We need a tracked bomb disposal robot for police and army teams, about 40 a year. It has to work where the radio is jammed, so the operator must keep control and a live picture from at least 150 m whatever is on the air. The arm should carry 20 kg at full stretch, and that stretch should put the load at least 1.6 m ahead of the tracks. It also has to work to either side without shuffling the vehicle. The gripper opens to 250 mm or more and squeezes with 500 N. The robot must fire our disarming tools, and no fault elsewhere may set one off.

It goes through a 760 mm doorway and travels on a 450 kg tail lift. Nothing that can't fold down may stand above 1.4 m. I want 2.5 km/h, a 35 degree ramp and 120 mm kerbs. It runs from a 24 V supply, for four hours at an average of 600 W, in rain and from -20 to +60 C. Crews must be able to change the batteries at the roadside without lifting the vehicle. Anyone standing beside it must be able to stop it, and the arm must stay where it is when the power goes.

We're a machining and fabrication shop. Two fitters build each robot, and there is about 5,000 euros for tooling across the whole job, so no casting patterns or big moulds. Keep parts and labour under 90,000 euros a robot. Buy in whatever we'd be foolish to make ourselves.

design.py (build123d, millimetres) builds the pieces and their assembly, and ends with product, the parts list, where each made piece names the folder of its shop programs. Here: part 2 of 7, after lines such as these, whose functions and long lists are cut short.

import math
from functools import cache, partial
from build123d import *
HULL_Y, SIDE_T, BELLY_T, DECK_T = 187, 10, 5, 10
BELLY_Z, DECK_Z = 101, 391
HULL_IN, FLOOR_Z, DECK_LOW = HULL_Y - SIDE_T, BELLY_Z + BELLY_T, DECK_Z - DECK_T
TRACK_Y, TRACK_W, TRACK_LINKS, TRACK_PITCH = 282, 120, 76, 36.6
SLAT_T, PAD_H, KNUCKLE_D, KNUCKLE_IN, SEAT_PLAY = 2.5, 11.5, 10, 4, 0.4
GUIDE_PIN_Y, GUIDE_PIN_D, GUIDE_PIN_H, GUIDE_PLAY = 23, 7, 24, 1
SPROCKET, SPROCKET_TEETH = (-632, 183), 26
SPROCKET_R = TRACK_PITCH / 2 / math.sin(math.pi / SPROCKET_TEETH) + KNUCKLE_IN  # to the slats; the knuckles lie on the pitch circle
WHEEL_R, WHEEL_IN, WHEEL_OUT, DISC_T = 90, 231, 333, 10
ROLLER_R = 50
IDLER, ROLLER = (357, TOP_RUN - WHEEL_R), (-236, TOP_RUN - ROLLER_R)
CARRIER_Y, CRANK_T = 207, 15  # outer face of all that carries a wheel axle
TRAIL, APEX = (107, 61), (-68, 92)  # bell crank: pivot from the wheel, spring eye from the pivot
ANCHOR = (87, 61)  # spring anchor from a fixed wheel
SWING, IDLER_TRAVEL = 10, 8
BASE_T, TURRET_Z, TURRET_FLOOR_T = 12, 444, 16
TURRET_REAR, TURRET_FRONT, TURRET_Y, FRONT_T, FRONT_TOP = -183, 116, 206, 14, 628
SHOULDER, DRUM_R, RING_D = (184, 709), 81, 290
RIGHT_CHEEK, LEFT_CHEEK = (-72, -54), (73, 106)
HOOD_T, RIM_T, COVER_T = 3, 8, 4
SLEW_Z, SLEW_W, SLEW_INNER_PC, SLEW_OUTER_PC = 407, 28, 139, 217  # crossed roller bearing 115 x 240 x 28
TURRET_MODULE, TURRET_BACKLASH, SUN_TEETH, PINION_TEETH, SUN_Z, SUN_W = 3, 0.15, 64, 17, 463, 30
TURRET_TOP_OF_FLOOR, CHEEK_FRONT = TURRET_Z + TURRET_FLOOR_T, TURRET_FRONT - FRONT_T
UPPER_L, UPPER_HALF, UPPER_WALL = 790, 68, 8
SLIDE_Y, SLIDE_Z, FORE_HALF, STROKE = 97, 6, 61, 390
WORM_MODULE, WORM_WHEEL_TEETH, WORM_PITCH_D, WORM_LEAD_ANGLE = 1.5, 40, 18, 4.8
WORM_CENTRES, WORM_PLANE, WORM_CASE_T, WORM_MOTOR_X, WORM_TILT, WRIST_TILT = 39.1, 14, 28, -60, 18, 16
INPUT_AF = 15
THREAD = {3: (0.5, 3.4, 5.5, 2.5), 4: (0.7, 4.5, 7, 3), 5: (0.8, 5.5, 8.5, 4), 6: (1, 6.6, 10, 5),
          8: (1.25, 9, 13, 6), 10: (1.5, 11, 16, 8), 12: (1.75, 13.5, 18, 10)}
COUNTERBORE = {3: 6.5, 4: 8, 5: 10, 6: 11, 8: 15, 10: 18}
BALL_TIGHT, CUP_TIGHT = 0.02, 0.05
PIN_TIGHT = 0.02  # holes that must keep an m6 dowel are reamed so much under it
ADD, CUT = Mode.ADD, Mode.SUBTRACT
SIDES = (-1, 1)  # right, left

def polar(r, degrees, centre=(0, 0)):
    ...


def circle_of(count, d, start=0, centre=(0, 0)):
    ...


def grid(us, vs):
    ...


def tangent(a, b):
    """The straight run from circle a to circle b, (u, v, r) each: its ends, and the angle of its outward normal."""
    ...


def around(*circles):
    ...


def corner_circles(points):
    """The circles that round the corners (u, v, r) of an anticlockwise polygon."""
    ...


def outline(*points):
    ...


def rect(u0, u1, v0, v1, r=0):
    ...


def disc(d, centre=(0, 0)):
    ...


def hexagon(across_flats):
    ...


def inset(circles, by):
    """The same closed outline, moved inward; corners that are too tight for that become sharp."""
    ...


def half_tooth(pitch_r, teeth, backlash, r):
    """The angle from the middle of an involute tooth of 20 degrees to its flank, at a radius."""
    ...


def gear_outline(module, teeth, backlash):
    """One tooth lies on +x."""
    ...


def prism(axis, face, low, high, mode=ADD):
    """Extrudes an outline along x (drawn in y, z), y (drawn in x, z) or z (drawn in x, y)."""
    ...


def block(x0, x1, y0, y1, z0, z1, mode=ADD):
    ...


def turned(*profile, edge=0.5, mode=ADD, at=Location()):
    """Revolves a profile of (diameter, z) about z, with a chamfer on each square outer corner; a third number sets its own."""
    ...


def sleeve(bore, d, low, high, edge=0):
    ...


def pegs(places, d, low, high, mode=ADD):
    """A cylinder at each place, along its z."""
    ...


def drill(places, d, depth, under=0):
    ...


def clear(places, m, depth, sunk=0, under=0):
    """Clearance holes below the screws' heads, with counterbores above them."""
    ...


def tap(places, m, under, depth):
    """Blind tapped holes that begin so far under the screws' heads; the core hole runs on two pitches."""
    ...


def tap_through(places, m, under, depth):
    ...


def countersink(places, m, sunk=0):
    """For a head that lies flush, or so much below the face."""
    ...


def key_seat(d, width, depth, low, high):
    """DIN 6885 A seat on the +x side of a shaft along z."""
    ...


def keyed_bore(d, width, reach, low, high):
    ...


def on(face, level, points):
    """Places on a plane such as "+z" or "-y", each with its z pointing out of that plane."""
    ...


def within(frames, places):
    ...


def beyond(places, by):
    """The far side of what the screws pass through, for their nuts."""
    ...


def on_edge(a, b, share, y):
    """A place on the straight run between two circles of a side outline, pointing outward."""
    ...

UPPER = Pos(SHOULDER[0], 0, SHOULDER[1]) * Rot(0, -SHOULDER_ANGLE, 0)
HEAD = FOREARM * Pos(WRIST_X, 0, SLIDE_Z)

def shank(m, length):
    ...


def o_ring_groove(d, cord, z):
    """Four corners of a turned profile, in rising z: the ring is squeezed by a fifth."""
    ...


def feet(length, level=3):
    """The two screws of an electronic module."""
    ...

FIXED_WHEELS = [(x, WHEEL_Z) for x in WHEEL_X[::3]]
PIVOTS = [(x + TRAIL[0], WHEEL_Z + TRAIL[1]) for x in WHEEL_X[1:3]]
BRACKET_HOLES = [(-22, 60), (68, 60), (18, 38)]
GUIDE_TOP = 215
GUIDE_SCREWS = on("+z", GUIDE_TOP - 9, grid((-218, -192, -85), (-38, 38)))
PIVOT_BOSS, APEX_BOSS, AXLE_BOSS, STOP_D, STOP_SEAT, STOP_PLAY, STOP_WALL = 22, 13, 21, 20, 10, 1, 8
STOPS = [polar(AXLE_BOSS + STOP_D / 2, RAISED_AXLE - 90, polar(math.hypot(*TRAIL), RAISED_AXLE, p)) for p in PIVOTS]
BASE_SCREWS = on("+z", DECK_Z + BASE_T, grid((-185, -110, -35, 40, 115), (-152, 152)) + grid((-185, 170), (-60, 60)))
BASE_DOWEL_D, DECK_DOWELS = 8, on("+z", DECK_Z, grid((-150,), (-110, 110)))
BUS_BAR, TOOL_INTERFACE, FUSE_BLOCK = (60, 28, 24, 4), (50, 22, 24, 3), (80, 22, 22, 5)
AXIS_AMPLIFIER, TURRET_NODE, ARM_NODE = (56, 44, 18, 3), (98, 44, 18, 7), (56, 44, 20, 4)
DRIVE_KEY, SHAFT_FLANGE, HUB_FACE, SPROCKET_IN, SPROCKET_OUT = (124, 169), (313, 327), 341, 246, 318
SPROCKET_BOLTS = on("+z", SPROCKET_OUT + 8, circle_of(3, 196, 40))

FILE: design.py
def sprocket_blank():
    tips, drum = 2 * SPROCKET_R - 3, 236
    with BuildPart() as p:
        turned((216, SPROCKET_IN), (tips, SPROCKET_IN), (tips, SPROCKET_IN + 8), (drum, SPROCKET_IN + 8), (drum, SPROCKET_OUT - 8), (tips, SPROCKET_OUT - 8),
               (tips, SPROCKET_OUT), (160, SPROCKET_OUT), (160, 304), (216, 304))
    return p.part


@cache
def make_sprocket():
    """Two toothed rings on a drum; the track's knuckles lie in the gaps and its guide pins pass between the rings."""
    seat = SPROCKET_R - KNUCKLE_IN
    gap = around((seat + SEAT_PLAY, 0, KNUCKLE_D / 2 + SEAT_PLAY), (seat + 12, -11, 0), (seat + 12, 11, 0))
    with BuildPart() as p:
        add(sprocket_blank())
        for k in range(SPROCKET_TEETH):
            prism("z", Rot(0, 0, 90 + 360 * k / SPROCKET_TEETH) * gap, SPROCKET_IN, SPROCKET_OUT, CUT)
        tap_through(SPROCKET_BOLTS, 10, 8, 14)
    return p.part


# ---------------------------------------------------------------- tracks

TRACK_LINE = [(*SPROCKET, SPROCKET_R), *[(*w, WHEEL_R) for w in FIXED_WHEELS], (*IDLER, WHEEL_R)]


def track_station(links):
    """A frame on the slats' inner face so many links from the top of the sprocket, in x and z, with its y pointing outward.
    Round a wheel each link is a chord of the knuckles' circle."""
    runs = [tangent(a, b) for a, b in zip(TRACK_LINE, TRACK_LINE[1:] + TRACK_LINE[:1])]
    legs = [(c, math.degrees(2 * math.asin(TRACK_PITCH / 2 / (c[2] - KNUCKLE_IN))), (run[2] - runs[k - 1][2]) % 360, run) for k, (c, run) in enumerate(zip(TRACK_LINE, runs))]
    s = links / TRACK_LINKS * sum(turn / step + math.dist(*run[:2]) / TRACK_PITCH for c, step, turn, run in legs)
    for circle, step, turn, (start, end, normal) in legs:
        s -= turn / step
        if s <= 0:
            normal += s * step
            return Pos(*polar(circle[2], normal, circle)) * Rot(0, 0, normal - 90)
        if s * TRACK_PITCH <= math.dist(start, end) + 1e-6:
            return Pos(*polar(s * TRACK_PITCH, normal + 90, start)) * Rot(0, 0, normal - 90)
        s -= math.dist(start, end) / TRACK_PITCH


SIDE_VIEW = Rot(90, 0, 0)
SLATS = [track_station(k + 0.5) for k in range(TRACK_LINKS)]
TRACKS = [Pos(0, s * TRACK_Y, 0) * SIDE_VIEW for s in SIDES]
PADS = within(TRACKS, within(SLATS, Pos(0, SLAT_T, 0) * Rot(-90, 0, 0)))


@cache
def guide_pin():
    """Its tapered tip leads the track onto the wheels' drums."""
    tip = GUIDE_PIN_H - KNUCKLE_IN
    with BuildPart() as p:
        turned((0, 0), (GUIDE_PIN_D, 0), (GUIDE_PIN_D, tip - 6), (GUIDE_PIN_D - 3.5, tip), (0, tip), edge=0)
    return p.part


@cache
def make_track_chain():
    """Hinged steel slats with two guide pins at each knuckle, closed round the wheels; z runs across."""
    backs = [Axis((at * Pos(0, SLAT_T, 0)).position, at.x_axis.direction) for at in SLATS]
    corners = []
    for k, (a, b) in enumerate(zip(backs[-1:] + backs, backs)):
        turn = a.direction.cross(b.direction).Z
        if abs(turn) > 1e-6:
            corners.append(a.position + a.direction * ((b.position - a.position).cross(b.direction).Z / turn))
    knuckles = [track_station(k) * Pos(0, -KNUCKLE_IN, 0) for k in range(TRACK_LINKS)]
    with BuildPart() as p:
        prism("z", Face(Wire.make_polygon(corners)), -TRACK_W / 2, TRACK_W / 2)
        prism("z", around(*TRACK_LINE), -TRACK_W / 2, TRACK_W / 2, CUT)
        pegs(knuckles, KNUCKLE_D, -38, 38)
        add([at * guide_pin() for at in within(knuckles, on("-y", 0, [(0, s * GUIDE_PIN_Y) for s in SIDES]))])
    return p.part


@cache
def make_tread_pad():
    with BuildPart() as p:
        with BuildSketch():
            RectangleRounded(29, TRACK_W - 2, 3)
        with BuildSketch(Plane.XY.offset(PAD_H)):
            RectangleRounded(19, TRACK_W - 10, 2)
        loft()
    return p.part


# ---------------------------------------------------------------- wheels and suspension

WHEEL_BEARING, WHEEL_BEARINGS = (20, 47, 14), (238, 298)  # 6204
ROLLER_BEARING, ROLLER_BEARINGS = (12, 28, 8), (235, 315)  # 6001
WHEEL_CAP, ROLLER_CAP = (90, 312), (40, 323)
AXLE_SEAT, AXLE_PILOT_L, AXLE_FLANGE_D, AXLE_THREAD_L = 25, 6, 42, 24
CRANK_IN, BUSH_IN, AXLE_IN, PIVOT_SEAL, CAP_SEAL, EYE_Y = CARRIER_Y - CRANK_T, 160, CARRIER_Y - AXLE_PILOT_L, 182.4, WHEEL_OUT - 5, 219


def twin_disc(r, ring_d, bearings, width, cap):
    """Two running discs, and a drum that clears the knuckles. The guide pins meet the drum's flanks 2 mm before the knuckles could meet a disc."""
    groove, drum, bore = 2 * (r - GUIDE_PIN_H - 2), 2 * (r - 11), ring_d - BALL_TIGHT
    half = GUIDE_PIN_Y - GUIDE_PIN_D / 2 - GUIDE_PLAY
    a, b, c, d = WHEEL_IN + DISC_T, TRACK_Y - half, TRACK_Y + half, WHEEL_OUT - DISC_T
    with BuildPart() as p:
        turned((bore, WHEEL_IN), (2 * r, WHEEL_IN, 1.5), (2 * r, a), (groove, a), (groove, b), (drum, b, 1.5), (drum, c, 1.5), (groove, c), (groove, d), (2 * r, d),
               (2 * r, WHEEL_OUT, 1.5), (cap[0], WHEEL_OUT), cap, (bore, cap[1]), (bore, bearings[1]), (ring_d - 5, bearings[1]),
               (ring_d - 5, bearings[0] + width), (bore, bearings[0] + width))
    return p.part


@cache
def make_wheel():
    return twin_disc(WHEEL_R, WHEEL_BEARING[1], WHEEL_BEARINGS, WHEEL_BEARING[2], WHEEL_CAP)


@cache
def make_return_roller():
    return twin_disc(ROLLER_R, ROLLER_BEARING[1], ROLLER_BEARINGS, ROLLER_BEARING[2], ROLLER_CAP)


def hub_cap(d, seat, cord):
    """Its O-ring holds it in the cold, when the plastic shrinks out of its press fit."""
    inside = d - 4 - 2 * cord
    with BuildPart() as p:
        turned((inside, seat), (d + 0.1, seat), *o_ring_groove(d + 0.1, cord, CAP_SEAL), (d + 0.1, WHEEL_OUT), (0, WHEEL_OUT), (0, WHEEL_OUT - 2.5), (inside, WHEEL_OUT - 2.5))
    return p.part


@cache
def make_wheel_cap():
    return hub_cap(*WHEEL_CAP, 3)


@cache
def make_roller_cap():
    return hub_cap(*ROLLER_CAP, 2)


def bearing_spacer(bearing, bearings, d):
    with BuildPart() as p:
        sleeve(bearing[0] + 0.2, d, bearings[0] + bearing[2], bearings[1], 0.3)
    return p.part


@cache
def make_wheel_spacer():
    return bearing_spacer(WHEEL_BEARING, WHEEL_BEARINGS, 26)


@cache
def make_roller_spacer():
    return bearing_spacer(ROLLER_BEARING, ROLLER_BEARINGS, 16)


@cache
def make_wheel_axle():
    """An M12 screw from behind the carrier draws its flange tight; M16 at the outer end."""
    low, end = WHEEL_BEARINGS[0], WHEEL_CAP[1]
    with BuildPart() as p:
        turned((0, AXLE_IN), (AXLE_SEAT - 0.03, AXLE_IN), (AXLE_SEAT - 0.03, CARRIER_Y), (AXLE_FLANGE_D, CARRIER_Y), (AXLE_FLANGE_D, CARRIER_Y + 6), (32, CARRIER_Y + 11),
               (32, low - 3), (26, low - 3), (26, low), (20, low), (20, end - 4), (13, end - 4), (13, end - 0.5), (16, end - 0.5), (16, end + 12, 1.2), (0, end + 12))
        tap(on("-z", AXLE_IN, [(0, 0)]), 12, 0, AXLE_THREAD_L)
    return p.part


def axle_seat(places, t):
    """For the axle's pilot, with the countersink for its screw on the carrier's back."""
    drill(places, AXLE_SEAT, AXLE_PILOT_L + 0.3)
    clear(places, 12, t)
    countersink(beyond(places, t), 12)


@cache
def make_roller_axle():
    """M12 through the hull's side, M10 at the outer end."""
    low, end = ROLLER_BEARINGS[0], ROLLER_CAP[1]
    with BuildPart() as p:
        turned((0, 162), (12, 162, 1), (12, 178), (9.4, 178), (9.4, 182), (12, 182), (12, HULL_Y), (25, HULL_Y), (25, low - 3), (16, low - 3), (16, low), (12, low),
               (12, end - 3), (7.8, end - 3), (7.8, end - 0.2), (10, end - 0.2), (10, end + 6.5, 1), (0, end + 6.5))
    return p.part


@cache
def make_wheel_bracket():
    """Carries an outer road wheel on the right; the rear one also anchors a spring. y = 0 is its outer face."""
    t = CARRIER_Y - HULL_Y
    with BuildPart() as p:
        prism("y", around((0, 0, 23), (*ANCHOR, 14), (BRACKET_HOLES[0][0], ANCHOR[1], 14)), 0, t)
        axle_seat(on("-y", 0, [(0, 0)]), t)
        clear(on("-y", 0, BRACKET_HOLES), 8, t)
        tap_through(on("-y", 0, [ANCHOR]), 10, 0, t)
    return p.part


@cache
def make_left_wheel_bracket():
    with BuildPart() as p:
        mirror(make_wheel_bracket(), about=Plane.XZ)
    return p.part


@cache
def make_bell_crank():
    """Of the right side; y = 0 is its outer face. The stop stands in its slot, and ends its swing both ways."""
    axle = (-TRAIL[0], -TRAIL[1])
    stop = Vector(STOPS[0]) - Vector(PIVOTS[0])
    droop, bump = stop, stop.rotate(Axis.Z, SWING)
    inward = (bump - droop).normalized() * STOP_PLAY
    ends = [(at.X, at.Y, STOP_D / 2 + STOP_PLAY) for at in (droop + inward, bump - inward)]
    with BuildPart() as p:
        prism("y", around((0, 0, PIVOT_BOSS), (*APEX, APEX_BOSS), (-46, 8, -14), (-92, -14, -11), *[(x, z, r + STOP_WALL) for x, z, r in ends], (*axle, AXLE_BOSS)), 0, CRANK_T)
        prism("y", around(*ends), 0, CRANK_T, CUT)
        drill(on("-y", 0, [(0, 0)]), 20, CRANK_T)
        axle_seat(on("-y", 0, [axle]), CRANK_T)
        tap_through(on("-y", 0, [APEX]), 10, 0, CRANK_T)
    return p.part


@cache
def make_left_bell_crank():
    with BuildPart() as p:
        mirror(make_bell_crank(), about=Plane.XZ)
    return p.part


@cache
def make_crank_stop():
    """Takes the wheel's load at one end of its travel, and the spring's at the other"""
    with BuildPart() as p:
        turned((THREAD[8][1], 0, 0), (STOP_D, 0), (STOP_D, 18), (COUNTERBORE[8], 18, 0), (COUNTERBORE[8], STOP_SEAT), (THREAD[8][1], STOP_SEAT, 0))
    return p.part


@cache
def make_pivot_boss():
    """Welded to the inside of the hull and reamed in line with it, it lengthens the bush's seat"""
    with BuildPart() as p:
        turned((25, BUSH_IN, 0), (45, BUSH_IN), (45, HULL_IN), (25, HULL_IN, 0))
    return p.part


@cache
def make_pivot_bush():
    with BuildPart() as p:
        turned((20, BUSH_IN), (25.05, BUSH_IN), (25.05, HULL_Y), (36, HULL_Y), (36, CRANK_IN - 0.1), (20, CRANK_IN - 0.1))
    return p.part


@cache
def make_pivot_shaft():
    with BuildPart() as p:
        turned((0, BUSH_IN - 0.2), (19.92, BUSH_IN - 0.2), *o_ring_groove(19.92, 2, PIVOT_SEAL), (19.92, CRANK_IN), (20.05, CRANK_IN + 0.5), (20.05, CARRIER_Y), (26, CARRIER_Y),
               (26, CARRIER_Y + 2), (0, CARRIER_Y + 2))
        tap(on("+z", CARRIER_Y + 2, [(0, 0)]), 10, 0, 19)
        tap(on("-z", BUSH_IN - 0.2, [(0, 0)]), 8, 0, 16)
    return p.part


@cache
def make_spring_post():
    """ISO 7379 shoulder screw 12 x 12, M10; z = 0 is the shoulder's face."""
    with BuildPart() as p:
        shank(10, 16)
        turned((0, 0), (12, 0), (12, 12), (18, 12), (18, 21), (0, 21))
        prism("z", hexagon(6), 16, 21, CUT)
    return p.part


SPRING_EYES = [((p[0] - (PIVOTS[1][0] - PIVOTS[0][0]), p[1]), (p[0] + APEX[0], p[1] + APEX[1])) for p in PIVOTS]
SPRING_L = math.dist(*SPRING_EYES[0])
SPRINGS = [Plane((a[0], s * EYE_Y, a[1]), (0, 1, 0), (b[0] - a[0], 0, b[1] - a[1])).location for s in SIDES for a, b in SPRING_EYES]


def coils(bore, d, low, high, count):
    """The ribbed outside of a closely wound spring along z."""
    step, wire = (high - low) / count, (d - bore) / 2
    ribs = [q for k in range(count) for q in ((d - 0.7 * wire, low + k * step), (d, low + (k + 0.3) * step), (d, low + (k + 0.7) * step))]
    turned((bore, low), *ribs, (d - 0.7 * wire, high), (bore, high), edge=0)


@cache
def make_suspension_spring():
    """An eye plug is screwed into each end, so no wire is bent into a hook. It pulls 305 N at rest and 640 N on the stop: 620 MPa in the coils."""
    with BuildPart() as p:
        coils(14, 22, 14, SPRING_L - 14, 32)
        for z, way in ((0, 1), (SPRING_L, -1)):
            prism("z", disc(15), *sorted((z + way * 12, z + way * 24)))  # plug
            prism("x", around(*[(0, z, 10), (7, z + way * 14, 2), (-7, z + way * 14, 2)][::way]), -1.9, 1.9)  # eye
            prism("x", disc(12.04, (0, z)), -2, 2, CUT)
    return p.part


SLIDER_BACK = HULL_Y + 0.1
GUIDE_FRONT, TONGUE_END, TONGUE_HALF, CROSS_HEAD, TENSION_Y, TENSION_Z, DIE_SPRING_L = -27, -132, 25, (46, 66), 40, 198, 55


def tension_bolts(x):
    return on("+x", x, [(s * TENSION_Y, TENSION_Z) for s in SIDES])


@cache
def make_tensioner_guide():
    """x runs from the idler's axle; the slider lies in the channel against the hull."""
    with BuildPart() as p:
        prism("z", rect(-231, GUIDE_FRONT, -52, 52, 4), HULL_Y, GUIDE_TOP)
        prism("z", rect(TONGUE_END - IDLER_TRAVEL, 0, -TONGUE_HALF - 0.1, TONGUE_HALF + 0.1, 8.5), HULL_Y, CARRIER_Y + 0.1, CUT)
        prism("z", disc(AXLE_FLANGE_D + 4, (-IDLER_TRAVEL, 0)), HULL_Y, GUIDE_TOP, CUT)
        clear(GUIDE_SCREWS, 8, 19, 9)
        drill(tension_bolts(GUIDE_FRONT), 10.5, 38)
    return p.part


@cache
def make_tensioner_slider():
    half = [(TONGUE_END, -TONGUE_HALF, 10), (CROSS_HEAD[0], -TONGUE_HALF, 6.5), (CROSS_HEAD[0], -50, 2), (CROSS_HEAD[1], -50, 2)]
    with BuildPart() as p:
        prism("z", outline(*half, *[(x, -y, r) for x, y, r in half[::-1]]), SLIDER_BACK, CARRIER_Y)
        axle_seat(on("+z", CARRIER_Y, [(0, 0)]), CARRIER_Y - SLIDER_BACK)
        tap_through(tension_bolts(CROSS_HEAD[1]), 10, 0, 20)
        drill(on("+x", CROSS_HEAD[1], [(0, TENSION_Z)]), 9, 12)
    return p.part


@cache
def make_die_spring():
    with BuildPart() as p:
        coils(10.4, 20, 0, DIE_SPRING_L, 9)
    return p.part


# ---------------------------------------------------------------- worm stage with slip clutch
# z is the wheel's axis, from the face that the case stands on; the worm lies along x.
# The case is closed and filled with fluid gear grease, in which both the mesh and the clutch run.

SHOULDER_FACE, ELBOW_FACE, WRIST_FACE = -112, -5, SLIDE_Y - WORM_PLANE
SHOULDER_STAGE = on("-y", SHOULDER_FACE, [SHOULDER])[0] * Rot(0, 0, WORM_TILT)
ELBOW_STAGE = UPPER * on("-y", ELBOW_FACE, [(UPPER_L, 0)])[0] * Rot(0, 0, WORM_TILT)
WRIST_STAGE = HEAD * on("+y", WRIST_FACE, [(0, 0)])[0] * Rot(0, 0, WRIST_TILT)
WORM_AT = Pos(0, WORM_CENTRES, WORM_PLANE) * Rot(0, 90, 0)
WORM_LEAD = math.pi * WORM_MODULE / math.cos(math.radians(WORM_LEAD_ANGLE))
WORM_HALF, WORM_BEARING, WORM_BEARINGS, WORM_RELIEF_D, WORM_SHIM = 14, (10, 22, 6), (-52, 17), 17, 0.5
ANVIL_WAY_D, WORM_CAP_T, WORM_CAP_Z = 16, 4, WORM_BEARINGS[1] + WORM_BEARING[2] + 0.5
WORM_WHEEL_D, WORM_WHEEL_W, WORM_BACKLASH, HOB_R = 64.5, 14, 0.2, 16
WHEEL_LOW, WHEEL_HIGH = WORM_PLANE - WORM_WHEEL_W / 2, WORM_PLANE + WORM_WHEEL_W / 2
WORM_WHEEL_R = WORM_CENTRES - WORM_PITCH_D / 2
CLUTCH_D, CONE_L, CONE_ANGLE, SLEEVE_D, SLEEVE_AF = 50, 6.5, 20, 25, 21.5
CONE_D = CLUTCH_D - 2 * CONE_L * math.tan(math.radians(CONE_ANGLE))
CLUTCH_FOOT, CLUTCH_THREAD, FLATS_TO, CLUTCH_END, INPUT_END = -3, 7, 13.8, WHEEL_HIGH + 0.4, 32
DISC_SPRING_Z, SHOULDER_SPRING, ELBOW_SPRING, WRIST_SPRING = WHEEL_LOW - 0.5, (1.5, 2.48), (1.5, 2.53), (1.25, 2.4)  # thickness, height as set
CASE_BORE, CASE_ROOF, CASE_SEAT, WORM_SEAL, NUT_ROOM, ENCODER_Z = 66, 22.5, 12, (14, 22, 4), (44, 3.5), WORM_CASE_T + 0.5
CASE_SCREWS = on("+z", CASE_SEAT, [polar(40, a) for a in (180, 240, 300, 0)])
WORM_MOTOR_SCREWS = on("-x", WORM_MOTOR_X - 6, [(WORM_CENTRES + s * 31, WORM_PLANE) for s in SIDES])
WORM_MOTOR_L = (170, 135, 128)  # shoulder, elbow, wrist
WORM_SET_SCREW, FILLER_PLUG = on("-x", -6.5, [(0, -40)]), on("+z", WORM_CASE_T, [(-40, WORM_CENTRES)])
READER_SCREWS = on("+z", WORM_CASE_T + 4, [(s * 7, -41) for s in SIDES])
CENTRE_TUBE = (8.5, 10)


@cache
def make_worm_case():
    top = WORM_CENTRES + 14
    with BuildPart() as p:
        prism("z", around((0, 0, 47), (22, top - 4, 4), (-41.5, top + 6.5, -6.5), (-51, 73, 3), (WORM_MOTOR_X + 2, 74, 2), (WORM_MOTOR_X + 2, 4, 2), (-53.5, -4.5, -6.5)), 0, WORM_CASE_T)
        prism("z", disc(CASE_BORE), 0, CASE_ROOF, CUT)
        prism("z", disc(WORM_SEAL[0] + 1), CASE_ROOF, WORM_CASE_T, CUT)
        prism("z", disc(WORM_SEAL[1]), WORM_CASE_T - WORM_SEAL[2], WORM_CASE_T, CUT)
        pegs([WORM_AT], WORM_BEARING[1], WORM_MOTOR_X, WORM_BEARINGS[1] + WORM_BEARING[2], CUT)
        pegs([WORM_AT], ANVIL_WAY_D, 0, top, CUT)  # H7 for the end cap; the floor round it bears on the outer ring alone
        tap_through(FILLER_PLUG, 6, 0, 6)  # also lets the key in to the worm's set screw
        clear(CASE_SCREWS, 5, CASE_SEAT, WORM_CASE_T - CASE_SEAT)
        tap_through(WORM_MOTOR_SCREWS[1:], 5, 6, 12)
        tap(WORM_MOTOR_SCREWS[:1], 5, 6, 11.5)
        tap(READER_SCREWS, 3, 4, 7)
    return p.part


@cache
def make_worm_end_cap():
    """A steel cup in a rubber skin. It closes the way by which the press's anvil backs the front bearing's inner ring."""
    with BuildPart() as p:
        turned((ANVIL_WAY_D - 3, 0), (ANVIL_WAY_D, 0), (ANVIL_WAY_D, WORM_CAP_T), (0, WORM_CAP_T), (0, WORM_CAP_T - 1.5), (ANVIL_WAY_D - 3, WORM_CAP_T - 1.5))
    return p.part


def worm_blank():
    rear, front = WORM_BEARINGS
    tip = WORM_PITCH_D + 2 * WORM_MODULE
    with BuildPart() as p:
        turned((6, rear, 0), (10, rear), (10, rear + 6), (13, rear + 6), (13, rear + 8), (14, rear + 8), (14, -WORM_HALF), (tip, -WORM_HALF, 1), (tip, WORM_HALF, 1),
               (13, WORM_HALF), (13, front), (10, front), (10, front + 5.5), (0, front + 5.5), (0, rear + 22), (6, rear + 22), edge=0.3)
    return p.part


@cache
def make_worm():
    """One start, right hand, along z; the motor's shaft goes into its rear end."""
    tip, root = WORM_PITCH_D + 2 * WORM_MODULE, WORM_PITCH_D - 2.5 * WORM_MODULE
    groove = [(r, s * (WORM_LEAD / 4 + (r - WORM_PITCH_D / 2) * math.tan(math.radians(20)))) for r, s in ((root / 2, -1), (tip / 2 + 0.3, -1), (tip / 2 + 0.3, 1), (root / 2, 1))]
    one_turn = Solid.sweep(Face(Wire.make_polygon([(r, 0, z) for r, z in groove])), Wire(Edge.make_helix(WORM_LEAD, WORM_LEAD, WORM_PITCH_D / 2)), is_frenet=True)
    with BuildPart() as p:
        add(worm_blank())
        for k in range(-4, 4):
            add(Pos(0, 0, k * WORM_LEAD) * Rot(0, 0, -90) * one_turn, mode=CUT)
        tap_through(WORM_SET_SCREW, 4, -1, 6)
    return p.part


def worm_wheel_gap():
    """What the hob takes out between two teeth, on +x: it wraps round the worm, at the lead angle."""
    radii = [WORM_WHEEL_R + k * WORM_MODULE for k in (-1.25, 0.2, 1.6)]
    right, left = ([polar(r, s * (180 / WORM_WHEEL_TEETH - half_tooth(WORM_WHEEL_R, WORM_WHEEL_TEETH, WORM_BACKLASH, r))) for r in radii] for s in SIDES)
    gap = Face(Wire([Edge.make_three_point_arc(*right), Edge.make_line(right[2], left[2]), Edge.make_three_point_arc(*left[::-1]), Edge.make_line(left[0], right[0])]))
    hob = Axis((WORM_WHEEL_R + HOB_R, 0, 0), (0, 1, 0))
    return Rot(-WORM_LEAD_ANGLE, 0, 0) * Solid.revolve(gap.rotate(hob, -50), 100, hob)


@cache
def make_worm_wheel():
    """Throated, so that it meets the worm along lines; its bore is the clutch's two cones."""
    half, throat = WORM_WHEEL_W / 2, WORM_PITCH_D / 2 - WORM_MODULE
    with BuildPart() as p:
        turned((CLUTCH_D, -half), (WORM_WHEEL_D, -half), (WORM_WHEEL_D, half), (CLUTCH_D, half), (CONE_D, half - CONE_L), (CONE_D, CONE_L - half), edge=0)
        Torus(WORM_CENTRES, throat, mode=CUT)
        gap = worm_wheel_gap()
        add([Rot(0, 0, 360 * (k + 0.5) / WORM_WHEEL_TEETH) * gap for k in range(WORM_WHEEL_TEETH)], mode=CUT)
    return p.part


def clutch_hub_blank():
    neck, relief = WHEEL_HIGH - CONE_L, CLUTCH_THREAD + 2.3
    with BuildPart() as p:
        turned((INPUT_AF, CLUTCH_FOOT), (SLEEVE_D, CLUTCH_FOOT, 1), (SLEEVE_D, CLUTCH_THREAD), (22.6, CLUTCH_THREAD), (22.6, relief), (SLEEVE_D, relief, 0), (SLEEVE_D, neck),
               (CONE_D, neck), (CLUTCH_D, WHEEL_HIGH), (CLUTCH_D, CLUTCH_END), (INPUT_AF, CLUTCH_END))
    return p.part


@cache
def make_clutch_hub():
    """The wheel slips between its cone and the pressure plate's. In grease, at a friction of 0.1, 1000 N of the spring hold 14 N m:
    the M25 x 1.5 nut is set to 24 N m at the shoulder, 22.6 at the elbow and 13 at the wrist.
    The elbow's setting passes the drive's peak, and slips under its reducer's shock rating."""
    with BuildPart() as p:
        add(clutch_hub_blank())
        for s in SIDES:
            block(-SLEEVE_D, SLEEVE_D, *sorted((s * SLEEVE_AF / 2, s * SLEEVE_D)), CLUTCH_FOOT, FLATS_TO, CUT)
        prism("z", hexagon(INPUT_AF + 0.05), CLUTCH_FOOT, CLUTCH_END, CUT)
    return p.part


def pressure_plate_blank():
    top = WHEEL_LOW + CONE_L
    with BuildPart() as p:
        turned((20, DISC_SPRING_Z), (CLUTCH_D, DISC_SPRING_Z), (CLUTCH_D, WHEEL_LOW), (CONE_D, top), (20, top), edge=0)
    return p.part


@cache
def make_pressure_plate():
    """Slides on the hub's flats, so that both cones carry torque."""
    flat = SLEEVE_AF / 2 + 0.05
    with BuildPart() as p:
        add(pressure_plate_blank())
        prism("z", (disc(SLEEVE_D + 0.2) & rect(-SLEEVE_D, SLEEVE_D, -flat, flat)).face(), 0, WHEEL_HIGH, CUT)
    return p.part


@cache
def disc_spring(t, height):
    """DIN 2093, 50 x 25.4, as it is set: 1720 N at the shoulder, 1620 N at the elbow, 930 N at the wrist."""
    with BuildPart() as p:
        turned((25.4, height - t), (46, 0), (50, 0), (50, t), (30, height), (25.4, height), edge=0)
    return p.part


@cache
def make_encoder_ring():
    """Slid on with retaining compound, which gives when warmed."""
    with BuildPart() as p:
        sleeve(WORM_SEAL[0] + 0.05, 32, ENCODER_Z, INPUT_END)
    return p.part


@cache
def make_encoder_reader():
    with BuildPart() as p:
        block(-11, 11, -46, -34, WORM_CASE_T, WORM_CASE_T + 4)
        block(-6, 6, -35, -16.5, ENCODER_Z, INPUT_END + 1)
        clear(READER_SCREWS, 3, 4)
    return p.part

@cache
def worm_motor(length):
    """Brushless motor with brake, encoder and shaft seal; its pilot closes the bore, and holds the worm's rear bearing through a shim."""
    pilot = WORM_BEARINGS[0] - WORM_SHIM
    with BuildPart() as p:
        turned((0, WORM_MOTOR_X - length), (52, WORM_MOTOR_X - length), (52, WORM_MOTOR_X), (21.97, WORM_MOTOR_X), (21.97, pilot), (WORM_RELIEF_D, pilot),
               (WORM_RELIEF_D, WORM_MOTOR_X), (6.1, WORM_MOTOR_X), (6.1, WORM_MOTOR_X - 30), (0, WORM_MOTOR_X - 30))
        prism("z", around((0, -31, 6), (0, 31, 6)), WORM_MOTOR_X - 6, WORM_MOTOR_X)
        prism("z", disc(6.1), WORM_MOTOR_X - 30, WORM_MOTOR_X, CUT)
        clear(within(WORM_AT.inverse(), WORM_MOTOR_SCREWS), 5, 6)
    return p.part


@cache
def worm_motor_shaft():
    """With a flat for the set screw on its -x side."""
    low, high = WORM_MOTOR_X - 29.9, WORM_BEARINGS[0] + 20
    with BuildPart() as p:
        turned((0, low), (6, low), (6, high), (0, high), edge=0.3)
        block(-6, -2.5, -6, 6, WORM_BEARINGS[0] + 4, high, CUT)
    return p.part


@cache
def keyed_shaft(d, low, high, width, depth, seat_low, seat_high, end_thread=0):
    with BuildPart() as p:
        turned((0, low), (d, low), (d, high), (0, high))
        key_seat(d, width, depth, seat_low, seat_high)
        if end_thread:
            prism("z", disc(end_thread), high - 12, high, CUT)
    return p.part


# Hollow cycloidal reducers with their own output bearings, in the worm stage's frame; depths run from its face
ELBOW_PILOT, ELBOW_FLANGE_D, ELBOW_FLANGE = 113, 135, (27, 36)
WRIST_PILOT, WRIST_REDUCER_D, WRIST_REDUCER_L = 90, 116, 41
ELBOW_OUTPUT, WRIST_OUTPUT = (96, 14, 49, 80, 18), (72, 14, 55, 48, 8)  # diameter, depths, screw circle, screws
ELBOW_REDUCER_PC, WRIST_REDUCER_PC, REDUCER_SUNK, REDUCER_DOWEL_D = 123, 104, 5.5, 5
ELBOW_REDUCER_SCREWS = on("-z", REDUCER_SUNK - ELBOW_FLANGE[1], circle_of(16, ELBOW_REDUCER_PC, 180 - WORM_TILT)[1:])  # none by the motor
ELBOW_DOWEL = on("-z", -ELBOW_FLANGE[0], [polar(ELBOW_REDUCER_PC / 2, 180 / 16 - WORM_TILT)])
WRIST_REDUCER_SCREWS = on("+z", -REDUCER_SUNK, circle_of(12, WRIST_REDUCER_PC, 15))
WRIST_DOWEL = on("+z", -WRIST_REDUCER_L, [(WRIST_REDUCER_PC / 2, 0)])


def stage_face():
    """What a worm case stands on: a pilot ring, room for the clutch's nut, and four threads."""
    sleeve(54, CASE_BORE - 0.04, 0, 3, 0.5)
    prism("z", disc(NUT_ROOM[0]), -NUT_ROOM[1], 0, CUT)
    drill(CASE_SCREWS, 5, 10, CASE_SEAT)


def dowel_slot(place, depth, d=REDUCER_DOWEL_D, pilot=Location()):
    """Radial, so that this dowel clocks the piece and the pilot, or the other dowel, alone centres it."""
    (x, y, z), (u, v, _) = place.position, pilot.position
    ends = [(*polar(s * 0.3, math.degrees(math.atan2(y - v, x - u)), (x, y)), d / 2 + 0.015) for s in SIDES]
    prism("z", around(*ends), *sorted((z, (place * Pos(0, 0, depth)).position.Z)), CUT)


def make_elbow_reducer_case():
    (d, inside, *_), (seat, end) = ELBOW_OUTPUT, ELBOW_FLANGE
    with BuildPart() as p:
        turned((20.1, 0), (ELBOW_PILOT - 0.04, 0), (ELBOW_PILOT - 0.04, -seat), (ELBOW_FLANGE_D, -seat), (ELBOW_FLANGE_D, -end), (d + 0.1, -end), (d + 0.1, -inside), (20.1, -inside))
        stage_face()
        clear(ELBOW_REDUCER_SCREWS, 5, end - seat - REDUCER_SUNK, REDUCER_SUNK)
        dowel_slot(ELBOW_DOWEL[0], end - seat)
    return p.part


def make_wrist_reducer_case():
    (d, inside, *_), seat = WRIST_OUTPUT, WRIST_REDUCER_L
    with BuildPart() as p:
        turned((20.1, 0), (WRIST_REDUCER_D, 0), (WRIST_REDUCER_D, -seat), (WRIST_PILOT - 0.04, -seat), (WRIST_PILOT - 0.04, -seat - 9), (d + 0.1, -seat - 9), (d + 0.1, -inside), (20.1, -inside))
        stage_face()
        clear(WRIST_REDUCER_SCREWS, 5, seat - REDUCER_SUNK, REDUCER_SUNK)
        dowel_slot(WRIST_DOWEL[0], 9)
    return p.part


@cache
def reducer_output(d, low, high, screw_circle, count):
    """Its centre tube, flared at both mouths, keeps the harness off the fast input shaft."""
    (bore, tube), mouth = CENTRE_TUBE, INPUT_END + 2.5
    with BuildPart() as p:
        turned((bore, 4 - high), (bore + 4, -high), (d, -high), (d, -low - 0.1), (20.1, -low - 0.1), (20.1, -low - 8), (tube, -low - 8), (tube, INPUT_END + 0.3),
               (tube + 3.5, mouth - 0.7), (tube + 3.5, mouth), (tube + 2, mouth), (bore, INPUT_END))
        drill(on("-z", -high, circle_of(count, screw_circle)), 6, 16)
    return p.part


@cache
def reducer_input(depth):
    with BuildPart() as p:
        prism("z", disc(20), -depth - 7.9, CLUTCH_FOOT)
        prism("z", hexagon(INPUT_AF), CLUTCH_FOOT, CLUTCH_END - 0.1)
        prism("z", disc(WORM_SEAL[0]), CLUTCH_END - 0.1, INPUT_END)
        prism("z", disc(CENTRE_TUBE[1] + 0.5), -depth - 8, INPUT_END, CUT)
    return p.part


# ---------------------------------------------------------------- turret

SLEW_TOP, BASE_SEAL, BASE_GROOVE_DEPTH = SLEW_Z + SLEW_W, 195, 2.3
SLEW_INNER_SCREWS = on("-z", DECK_Z, circle_of(12, SLEW_INNER_PC))
SLEW_OUTER_SCREWS = on("-z", SLEW_Z + 8.6, circle_of(12, SLEW_OUTER_PC, 15))
POST_DOWELS, POST_DOWEL_DEPTH = on("+z", DECK_Z + BASE_T, circle_of(2, 90)), 10
COLLECTOR_D, COLLECTOR_FOOT, COLLECTOR_TOP, COLLECTOR_AF = 55, 352, 520, 36  # the turret's slip ring
COLLECTOR_SCREWS = on("-z", DECK_Z - 4, circle_of(4, 70, 45))
SUN_WEB = 16
SUN_SCREWS = on("+z", SUN_Z + SUN_WEB, circle_of(8, 90))
PINION_X = -TURRET_MODULE * (SUN_TEETH + PINION_TEETH) / 2
PINION_AT = Pos(PINION_X, 0, 0) * Rot(0, 0, 180 / PINION_TEETH)
PINION_KEY, BRACKET_TOP = (472, 504), 512
PINION_BORE, PINION_TOP, PINION_HUB_D, PINION_RECESS_D = 22, SUN_Z + SUN_W + 2, 40, 29
PINION_SEAT, PINION_SHOULDER, PINION_WASHER, MOTOR_JOURNAL_D = SUN_Z + 6, BRACKET_TOP - 5, (9, 28, 3), 28
PINION_END = on("-z", PINION_SEAT, [(0, 0)])
TURRET_MOTOR_SCREWS = on("-z", BRACKET_TOP - 10, circle_of(4, 76, 45, (PINION_X, 0)))
BRACKET_SCREWS = on("-z", TURRET_Z, grid((-167,), (-38, 0, 38)))
FORK_T = 3
FORK_SCREWS = on("+z", BRACKET_TOP + FORK_T, grid((-82,), (-42, 42)))
FLOOR_DRAINS = on("+z", TURRET_TOP_OF_FLOOR, grid((-165,), (-185, 185)))
RIGHT_MID, LEFT_MID = sum(RIGHT_CHEEK) / 2, LEFT_CHEEK[0] + 13
CHEEK_SCREWS = on("-z", TURRET_Z, grid((-168, -146), (RIGHT_MID, LEFT_MID)))
FLOOR_DOWEL_D = 6
CHEEK_DOWELS, BRACKET_DOWELS = (on("+z", TURRET_TOP_OF_FLOOR, points) for points in (grid((94,), (RIGHT_MID, LEFT_MID)), grid((-122,), (-43, 43))))
FRONT_SCREWS = on("+x", TURRET_FRONT - 9, grid((RIGHT_MID, LEFT_MID), (478,)))
FOOT_SUNK = 6.5
FRONT_FOOT_SCREWS = on("-z", TURRET_Z + FOOT_SUNK, grid((TURRET_FRONT - FRONT_T / 2,), (-180, -125, 125, 180)))
KNEE, ROOF_CORNER, NOSE = (TURRET_REAR + 7, 662, 7), (-124, 753, 7), (*SHOULDER, DRUM_R)
REAR_FOOT, FRONT_FOOT, THROAT = (TURRET_REAR, TURRET_TOP_OF_FLOOR, 0), (CHEEK_FRONT, TURRET_TOP_OF_FLOOR, 0), (CHEEK_FRONT, FRONT_TOP, 0)
RIGHT_LINE = [THROAT, NOSE, ROOF_CORNER, KNEE, REAR_FOOT]
LEFT_CORNER = (*polar(-7, tangent(NOSE, ROOF_CORNER)[2], tuple(on_edge(NOSE, ROOF_CORNER, 0.28, 0).position)[::2]), 7)
LEFT_LINE = [(LEFT_CORNER[0] + 7, FRONT_TOP - 12, 0), LEFT_CORNER, ROOF_CORNER, KNEE, REAR_FOOT]
LEFT_HOOD_LINE = [(TURRET_FRONT, FRONT_TOP + HOOD_T, 0), (LEFT_LINE[0][0] + 4, FRONT_TOP + HOOD_T + 4, -4), *LEFT_LINE[1:]]  # its lip sheds rain over the front plate
CENTRE_LINE = corner_circles([(TURRET_FRONT, FRONT_TOP + HOOD_T), (60, FRONT_TOP + HOOD_T, 4), (-72, 712, 7), (TURRET_REAR + 25, 712, 7), (TURRET_REAR - HOOD_T, 664, 7), (TURRET_REAR - HOOD_T, TURRET_Z + 1)])
RIGHT_STEP, LEFT_STEP = RIGHT_CHEEK[0] + 10, LEFT_CHEEK[1] - 8  # the hoods lap the cheeks to here


def hood_screws(y, front):
    return [on_edge(KNEE, REAR_FOOT, 0.8, y), on_edge(KNEE, REAR_FOOT, 0.15, y), on_edge(front, ROOF_CORNER, 0.85, y), on_edge(front, ROOF_CORNER, 0.15, y)]


RIGHT_HOOD_SCREWS, LEFT_HOOD_SCREWS = hood_screws(RIGHT_STEP - 5, NOSE), hood_screws(LEFT_STEP + 4, LEFT_CORNER)
RIM_MID, RIM_W = 9, 15


def rim_points(line):
    """Screw places along the middle of a hood's rim."""
    mid = inset(line, RIM_MID)
    return [tuple(on_edge(a, b, share, 0).position)[::2] for a, b, shares in (
        (mid[1], mid[2], (0.03, 0.5, 0.97)), (mid[3], mid[4], (0.15, 0.6)), (mid[4], mid[5], (0.03, 0.5, 0.97)), (mid[5], mid[0], (0.55, 0.97))) for share in shares]


RIGHT_SHAPE, LEFT_SHAPE = RIGHT_LINE + [FRONT_FOOT], LEFT_LINE + [(LEFT_LINE[0][0], TURRET_TOP_OF_FLOOR, 0)]
RIGHT_COVER_SCREWS = on("-y", -TURRET_Y - COVER_T, rim_points(RIGHT_SHAPE) + [polar(DRUM_R - RIM_MID, a, SHOULDER) for a in (0, -90)])
LEFT_COVER_SCREWS = on("+y", TURRET_Y + COVER_T, rim_points(LEFT_SHAPE))
CENTRE_SCREWS = on("+z", FRONT_TOP + HOOD_T, grid((TURRET_FRONT - FRONT_T / 2,), (-30, 45))) + on("-x", TURRET_REAR - HOOD_T, grid((-20, 20), (TURRET_Z + 8,)))
SPEAKER = on("-y", -TURRET_Y - COVER_T, [(-106, 553)])[0]
SPEAKER_SCREWS = on("+z", 5, grid((-50, 50), (-50, 50)))
RECESS, RECESS_DEPTH = (-92, 92, 490, 614), 10
FRONT_CAMERA_SCREWS = on("+x", TURRET_FRONT - RECESS_DEPTH + 4, grid((-40, 40), (502,)))
MICROPHONES = on("+x", TURRET_FRONT, grid((-168, 178), (594,)))
TOOL_PLUG = on("+x", TURRET_FRONT, [(138, 585)])
REAR_CAMERA, SATELLITE = on_edge(NOSE, ROOF_CORNER, 0.7, -150), on_edge(NOSE, ROOF_CORNER, 0.22, -150)
ROOF_SCREWS = on("-z", -HOOD_T, [(0, -18), (0, 18)])
JUNCTION_BOX = on("-x", TURRET_REAR - HOOD_T, [(5, 545)])[0]
JUNCTION_SCREWS = on("+z", 4, grid((-8, 8), (-66, 66)))
JUNCTION_WAY, JUNCTION_WAY_D = JUNCTION_BOX * Pos(27, 0, 0), 44
JUNCTION_OUTLET, HARNESS_D = on("-y", -56, [(35, 45)])[0], 14
COVER_EYE = on("+z", CENTRE_LINE[2][1] + CENTRE_LINE[2][2], [(-100, 52)])[0]
HARNESS_HOLE, RELIEF_D, SEAM_GAP = (-40, 545), 13, 0.5
LEFT_POCKET_FLOOR = LEFT_CHEEK[0] + 12
TURRET_AMPLIFIERS = on("+y", LEFT_POCKET_FLOOR, [(-75, 640), (15, 640)])
TURRET_NODE_AT = on("+y", LEFT_POCKET_FLOOR, [(-30, 695)])[0]
TURRET_FIRING_AT = on("+y", LEFT_POCKET_FLOOR, [(35, 542)])[0]
HUB_BORE, CUP_FLANGE, HUB_WEB = 120, RIGHT_CHEEK[0] - 10, (28, 48)
CUP_SCREWS = on("-y", CUP_FLANGE, circle_of(6, 136, 0, SHOULDER))
REDUCER_FLANGE, REDUCER_D, REDUCER_END = 61, 130, 202  # the harness winds onto the hub between the arm and the heads on this flange
REDUCER_SCREWS = on("-y", REDUCER_FLANGE, circle_of(12, 146, 15, SHOULDER))
CAP_END = 210
CAP_SCREWS = on("+y", CAP_END - 5, circle_of(3, 90, 90, SHOULDER))
DRUM = on("+y", 0, [SHOULDER])[0]  # z along the shoulder's axis, to the left


def turret_base_blank():
    with BuildPart() as p:
        prism("z", outline((-200, -165, 10), (150, -165, 10), (185, -130, 10), (185, 130, 10), (150, 165, 10), (-200, 165, 10)), DECK_Z, DECK_Z + BASE_T)
        prism("z", disc(60), DECK_Z, DECK_Z + BASE_T, CUT)
        clear(BASE_SCREWS + SLEW_INNER_SCREWS, 8, BASE_T)
        pegs(DECK_DOWELS[:1], BASE_DOWEL_D + 0.03, 0, BASE_T, CUT)
        drill(POST_DOWELS, BASE_DOWEL_D - PIN_TIGHT, BASE_T)
        tap_through(COLLECTOR_SCREWS, 4, 4, BASE_T)
    return p.part


def make_turret_base():
    with BuildPart() as p:
        add(turret_base_blank())
        prism("z", Face(Wire.make_circle(BASE_SEAL / 2 + 3.5), [Wire.make_circle(BASE_SEAL / 2 - 0.5)]), DECK_Z, DECK_Z + BASE_GROOVE_DEPTH, CUT)  # for the O-ring
        dowel_slot(DECK_DOWELS[1], BASE_T, BASE_DOWEL_D, DECK_DOWELS[0])
    return p.part


def turret_post_blank():
    low = DECK_Z + BASE_T
    with BuildPart() as p:
        turned((56, low, 2), (162, low), (162, SLEW_Z), (114.98, SLEW_Z), (114.98, SLEW_TOP), (110, SLEW_TOP), (110, SUN_Z), (69.96, SUN_Z), (69.96, SUN_Z + 4), (56, SUN_Z + 4, 2))
    return p.part


def make_turret_post():
    """Stands in the slewing bearing, carries the sun gear and houses the slip ring"""
    with BuildPart() as p:
        add(turret_post_blank())
        clear(SLEW_INNER_SCREWS, 8, 4, under=BASE_T)
        tap(SUN_SCREWS, 8, SUN_WEB, 17)
        pegs(POST_DOWELS[:1], BASE_DOWEL_D + 0.03, 0, POST_DOWEL_DEPTH, CUT)
        dowel_slot(POST_DOWELS[1], POST_DOWEL_DEPTH, BASE_DOWEL_D, POST_DOWELS[0])
    return p.part


def make_turret_slip_ring():
    """Its flange, with a seal, closes the hull under the post; its fixed leads leave the foot sideways"""
    with BuildPart() as p:
        turned((0, COLLECTOR_FOOT), (COLLECTOR_D, COLLECTOR_FOOT), (COLLECTOR_D, DECK_Z - 4), (80, DECK_Z - 4), (80, DECK_Z), (COLLECTOR_D, DECK_Z), (COLLECTOR_D, 495),
               (30.1, 495), (30.1, 450.1), (40.1, 450.1), (40.1, 440), (0, 440))
        clear(COLLECTOR_SCREWS, 4, 4)
    return p.part


def make_turret_slip_ring_rotor():
    with BuildPart() as p:
        turned((0, 440.1), (40, 440.1), (40, 450), (30, 450), (30, 495.1), (50, 495.1), (50, COLLECTOR_TOP, 2), (0, COLLECTOR_TOP))
        for s in SIDES:
            block(-30, 30, *sorted((s * COLLECTOR_AF / 2, s * 30)), BRACKET_TOP - 2, COLLECTOR_TOP, CUT)
    return p.part


def make_slip_ring_fork():
    """Turns the rotor by its flats, so that its leads carry no torque"""
    half = [(-90, -50, 4), (-70, -50, 8), (-30, -30, 8), (24, -30, 3)]
    with BuildPart() as p:
        prism("z", outline(*half, *[(x, -y, r) for x, y, r in half[::-1]]), BRACKET_TOP, BRACKET_TOP + FORK_T)
        prism("z", disc(94, (PINION_X, 0)), BRACKET_TOP, BRACKET_TOP + FORK_T, CUT)
        prism("z", rect(-28, 40, -COLLECTOR_AF / 2 - 0.3, COLLECTOR_AF / 2 + 0.3, 3), BRACKET_TOP, BRACKET_TOP + FORK_T, CUT)
        clear(FORK_SCREWS, 4, FORK_T)
    return p.part


def make_slewing_inner_ring():
    with BuildPart() as p:
        sleeve(115, 177.9, SLEW_Z, SLEW_TOP, 1)
        drill(SLEW_INNER_SCREWS, 8, SLEW_W, SLEW_Z - DECK_Z)
    return p.part


def make_slewing_outer_ring():
    with BuildPart() as p:
        sleeve(178, 240, SLEW_Z, SLEW_TOP, 1)
        clear(SLEW_OUTER_SCREWS, 8, SLEW_W, 8.6)
    return p.part


def make_turret_ring():
    """The bright ring: it seats the slewing bearing and skirts it."""
    low = DECK_Z + BASE_T + 2
    with BuildPart() as p:
        turned((280, low), (RING_D, low), (RING_D, TURRET_Z), (203.85, TURRET_Z), (203.85, TURRET_Z + 3), (194, TURRET_Z + 3), (194, SLEW_TOP), (240, SLEW_TOP), (240, 429), (280, 429))
        clear(SLEW_OUTER_SCREWS, 8, 30)
    return p.part


def make_turret_floor():
    with BuildPart() as p:
        prism("z", rect(TURRET_REAR, TURRET_FRONT, -TURRET_Y, TURRET_Y), TURRET_Z, TURRET_TOP_OF_FLOOR)
        prism("z", disc(RING_D + 4), TURRET_Z, TURRET_Z + 6)  # covers the ring ahead of the turret
        fillet(p.edges().filter_by(Axis.Z).filter_by(lambda e: abs(e.center().X - TURRET_FRONT) < 0.1 and abs(e.center().Y) < RING_D / 2), 11)
        prism("z", disc(204), TURRET_Z, TURRET_Z + 3.5, CUT)
        prism("z", disc(120), TURRET_Z, TURRET_TOP_OF_FLOOR, CUT)
        tap_through(SLEW_OUTER_SCREWS, 8, TURRET_Z - SLEW_Z - 8.6, TURRET_FLOOR_T)
        clear(CHEEK_SCREWS, 10, TURRET_FLOOR_T)
        clear(BRACKET_SCREWS, 8, TURRET_FLOOR_T)
        clear(FRONT_FOOT_SCREWS, 6, TURRET_FLOOR_T - FOOT_SUNK, FOOT_SUNK)
        drill(CHEEK_DOWELS + BRACKET_DOWELS, FLOOR_DOWEL_D, TURRET_FLOOR_T)
        drill(FLOOR_DRAINS, 5.5, TURRET_FLOOR_T)
        tap(CENTRE_SCREWS[2:], 4, HOOD_T, 9)
    return p.part


def sun_gear_blank():
    with BuildPart() as p:
        turned((70, SUN_Z), (TURRET_MODULE * (SUN_TEETH + 2), SUN_Z), (TURRET_MODULE * (SUN_TEETH + 2), SUN_Z + SUN_W), (160, SUN_Z + SUN_W), (160, SUN_Z + SUN_WEB, 2), (70, SUN_Z + SUN_WEB))
    return p.part


def make_sun_gear():
    with BuildPart() as p:
        add(sun_gear_blank())
        prism("z", gear_outline(TURRET_MODULE, SUN_TEETH, TURRET_BACKLASH), SUN_Z, SUN_Z + SUN_W, Mode.INTERSECT)
        clear(SUN_SCREWS, 8, SUN_WEB)
    return p.part


def turret_pinion_blank():
    tip = TURRET_MODULE * (PINION_TEETH + 2)
    with BuildPart() as p:
        turned((PINION_RECESS_D, SUN_Z), (tip, SUN_Z), (tip, PINION_TOP), (PINION_HUB_D, PINION_TOP, 1), (PINION_HUB_D, PINION_SHOULDER), (PINION_BORE, PINION_SHOULDER),
               (PINION_BORE, PINION_SEAT), (PINION_RECESS_D, PINION_SEAT))
    return p.part


def make_turret_pinion():
    """Slides over the key by hand; the screw in the shaft's end draws its hub against the shoulder"""
    with BuildPart() as p:
        add(turret_pinion_blank())
        prism("z", gear_outline(TURRET_MODULE, PINION_TEETH, TURRET_BACKLASH), SUN_Z, PINION_SHOULDER, Mode.INTERSECT)
        keyed_bore(PINION_BORE, 6, 13.8, PINION_SEAT, PINION_SHOULDER)
    return p.part


def make_turret_motor_bracket():
    """A bridge over the pinion; two dowels take the tooth force"""
    low = BRACKET_TOP - 10
    with BuildPart() as p:
        prism("z", rect(-178, -76, -50, 50, 4), TURRET_TOP_OF_FLOOR, BRACKET_TOP)
        prism("z", outline((-156, -36, 8.5), (-112, -36), (-112, -60), (0, -60), (0, 60), (-112, 60), (-112, 36), (-156, 36, 8.5)), TURRET_TOP_OF_FLOOR, low, CUT)
        prism("z", disc(60, (PINION_X, 0)), low, BRACKET_TOP, CUT)
        clear(TURRET_MOTOR_SCREWS, 6, 10)
        tap_through(FORK_SCREWS, 4, FORK_T, 10)
        tap(BRACKET_SCREWS, 8, TURRET_FLOOR_T, 17)
        drill(BRACKET_DOWELS, FLOOR_DOWEL_D + 0.03, 10, -10)
    return p.part


def make_turret_motor():
    bore = MOTOR_JOURNAL_D + 0.1
    with BuildPart() as p:
        turned((bore, BRACKET_TOP - 4), (59.97, BRACKET_TOP - 4), (59.97, BRACKET_TOP), (90, BRACKET_TOP), (90, 635), (84, 635), (84, 680), (60, 680), (60, 704), (0, 704), (0, 550), (bore, 550),
               at=Pos(PINION_X, 0, 0))
        drill(TURRET_MOTOR_SCREWS, 6, 13, 10)
    return p.part


def make_turret_motor_shaft():
    """Its end has a DIN 332 DR M8 thread, and stands back from the pinion's seat so that the washer bears on the pinion"""
    d, end = PINION_BORE - 0.02, PINION_SEAT + 0.5
    with BuildPart() as p:
        turned((0, end), (d, end), (d, PINION_SHOULDER), (MOTOR_JOURNAL_D, PINION_SHOULDER), (MOTOR_JOURNAL_D, 549.9), (0, 549.9))
        key_seat(PINION_BORE, 6, 3.5, *PINION_KEY)
        drill(PINION_END, 8, 19, 0.5)
    return p.part


def cheek(low, high, step_low, step_high, hood_shape, mid, hood_screw_places):
    """A side wall of the turret: an arch over the sun gear, and a step for the hood to lap."""
    prism("y", around(*RIGHT_SHAPE), low, high)
    prism("y", around(*inset(hood_shape, HOOD_T)), step_low, step_high)
    prism("y", rect(-86, 86, TURRET_Z, SUN_Z + SUN_W + 4, 8.5), -100, 120, CUT)
    prism("y", disc(50, HARNESS_HOLE), -100, 120, CUT)
    prism("y", disc(RELIEF_D, THROAT[:2]), -100, 120, CUT)  # relief for the front plate's corner
    tap([at for at in CHEEK_SCREWS if abs(at.position.Y - mid) < 1], 10, TURRET_FLOOR_T, 22)
    drill([at for at in CHEEK_DOWELS if abs(at.position.Y - mid) < 1], FLOOR_DOWEL_D + 0.03, 9, -9)
    tap([at for at in FRONT_SCREWS if abs(at.position.Y - mid) < 1], 6, FRONT_T - 9, 12)
    tap(hood_screw_places, 4, HOOD_T, 9)


def make_right_cheek():
    with BuildPart() as p:
        cheek(RIGHT_STEP, RIGHT_CHEEK[1], RIGHT_CHEEK[0], RIGHT_STEP, RIGHT_SHAPE, RIGHT_MID, RIGHT_HOOD_SCREWS)
        prism("y", outline((-155, 590, 11), (75, 590, 11), (75, 745, 11), (-112, 728, 11), (-155, 655, 11)), RIGHT_CHEEK[0], RIGHT_STEP, CUT)
        prism("y", disc(HUB_BORE, SHOULDER), *RIGHT_CHEEK, CUT)
        tap(CUP_SCREWS, 6, 10, 12)
    return p.part


def make_left_cheek():
    with BuildPart() as p:
        cheek(LEFT_CHEEK[0], LEFT_STEP, LEFT_STEP, LEFT_CHEEK[1], LEFT_SHAPE, LEFT_MID, LEFT_HOOD_SCREWS)
        prism("y", outline((-155, 520, 11), (75, 520, 11), (75, 745, 11), (-112, 728, 11), (-155, 655, 11)), LEFT_POCKET_FLOOR, LEFT_CHEEK[1], CUT)
        prism("y", disc(REDUCER_D, SHOULDER), *LEFT_CHEEK, CUT)
        tap_through(REDUCER_SCREWS, 8, LEFT_CHEEK[0] - REDUCER_FLANGE, LEFT_STEP - LEFT_CHEEK[0])
        tap(within(TURRET_AMPLIFIERS, feet(AXIS_AMPLIFIER[0])) + within(TURRET_NODE_AT, feet(TURRET_NODE[0])) + within(TURRET_FIRING_AT, feet(TOOL_INTERFACE[0])), 3, 3, 6.5)
    return p.part
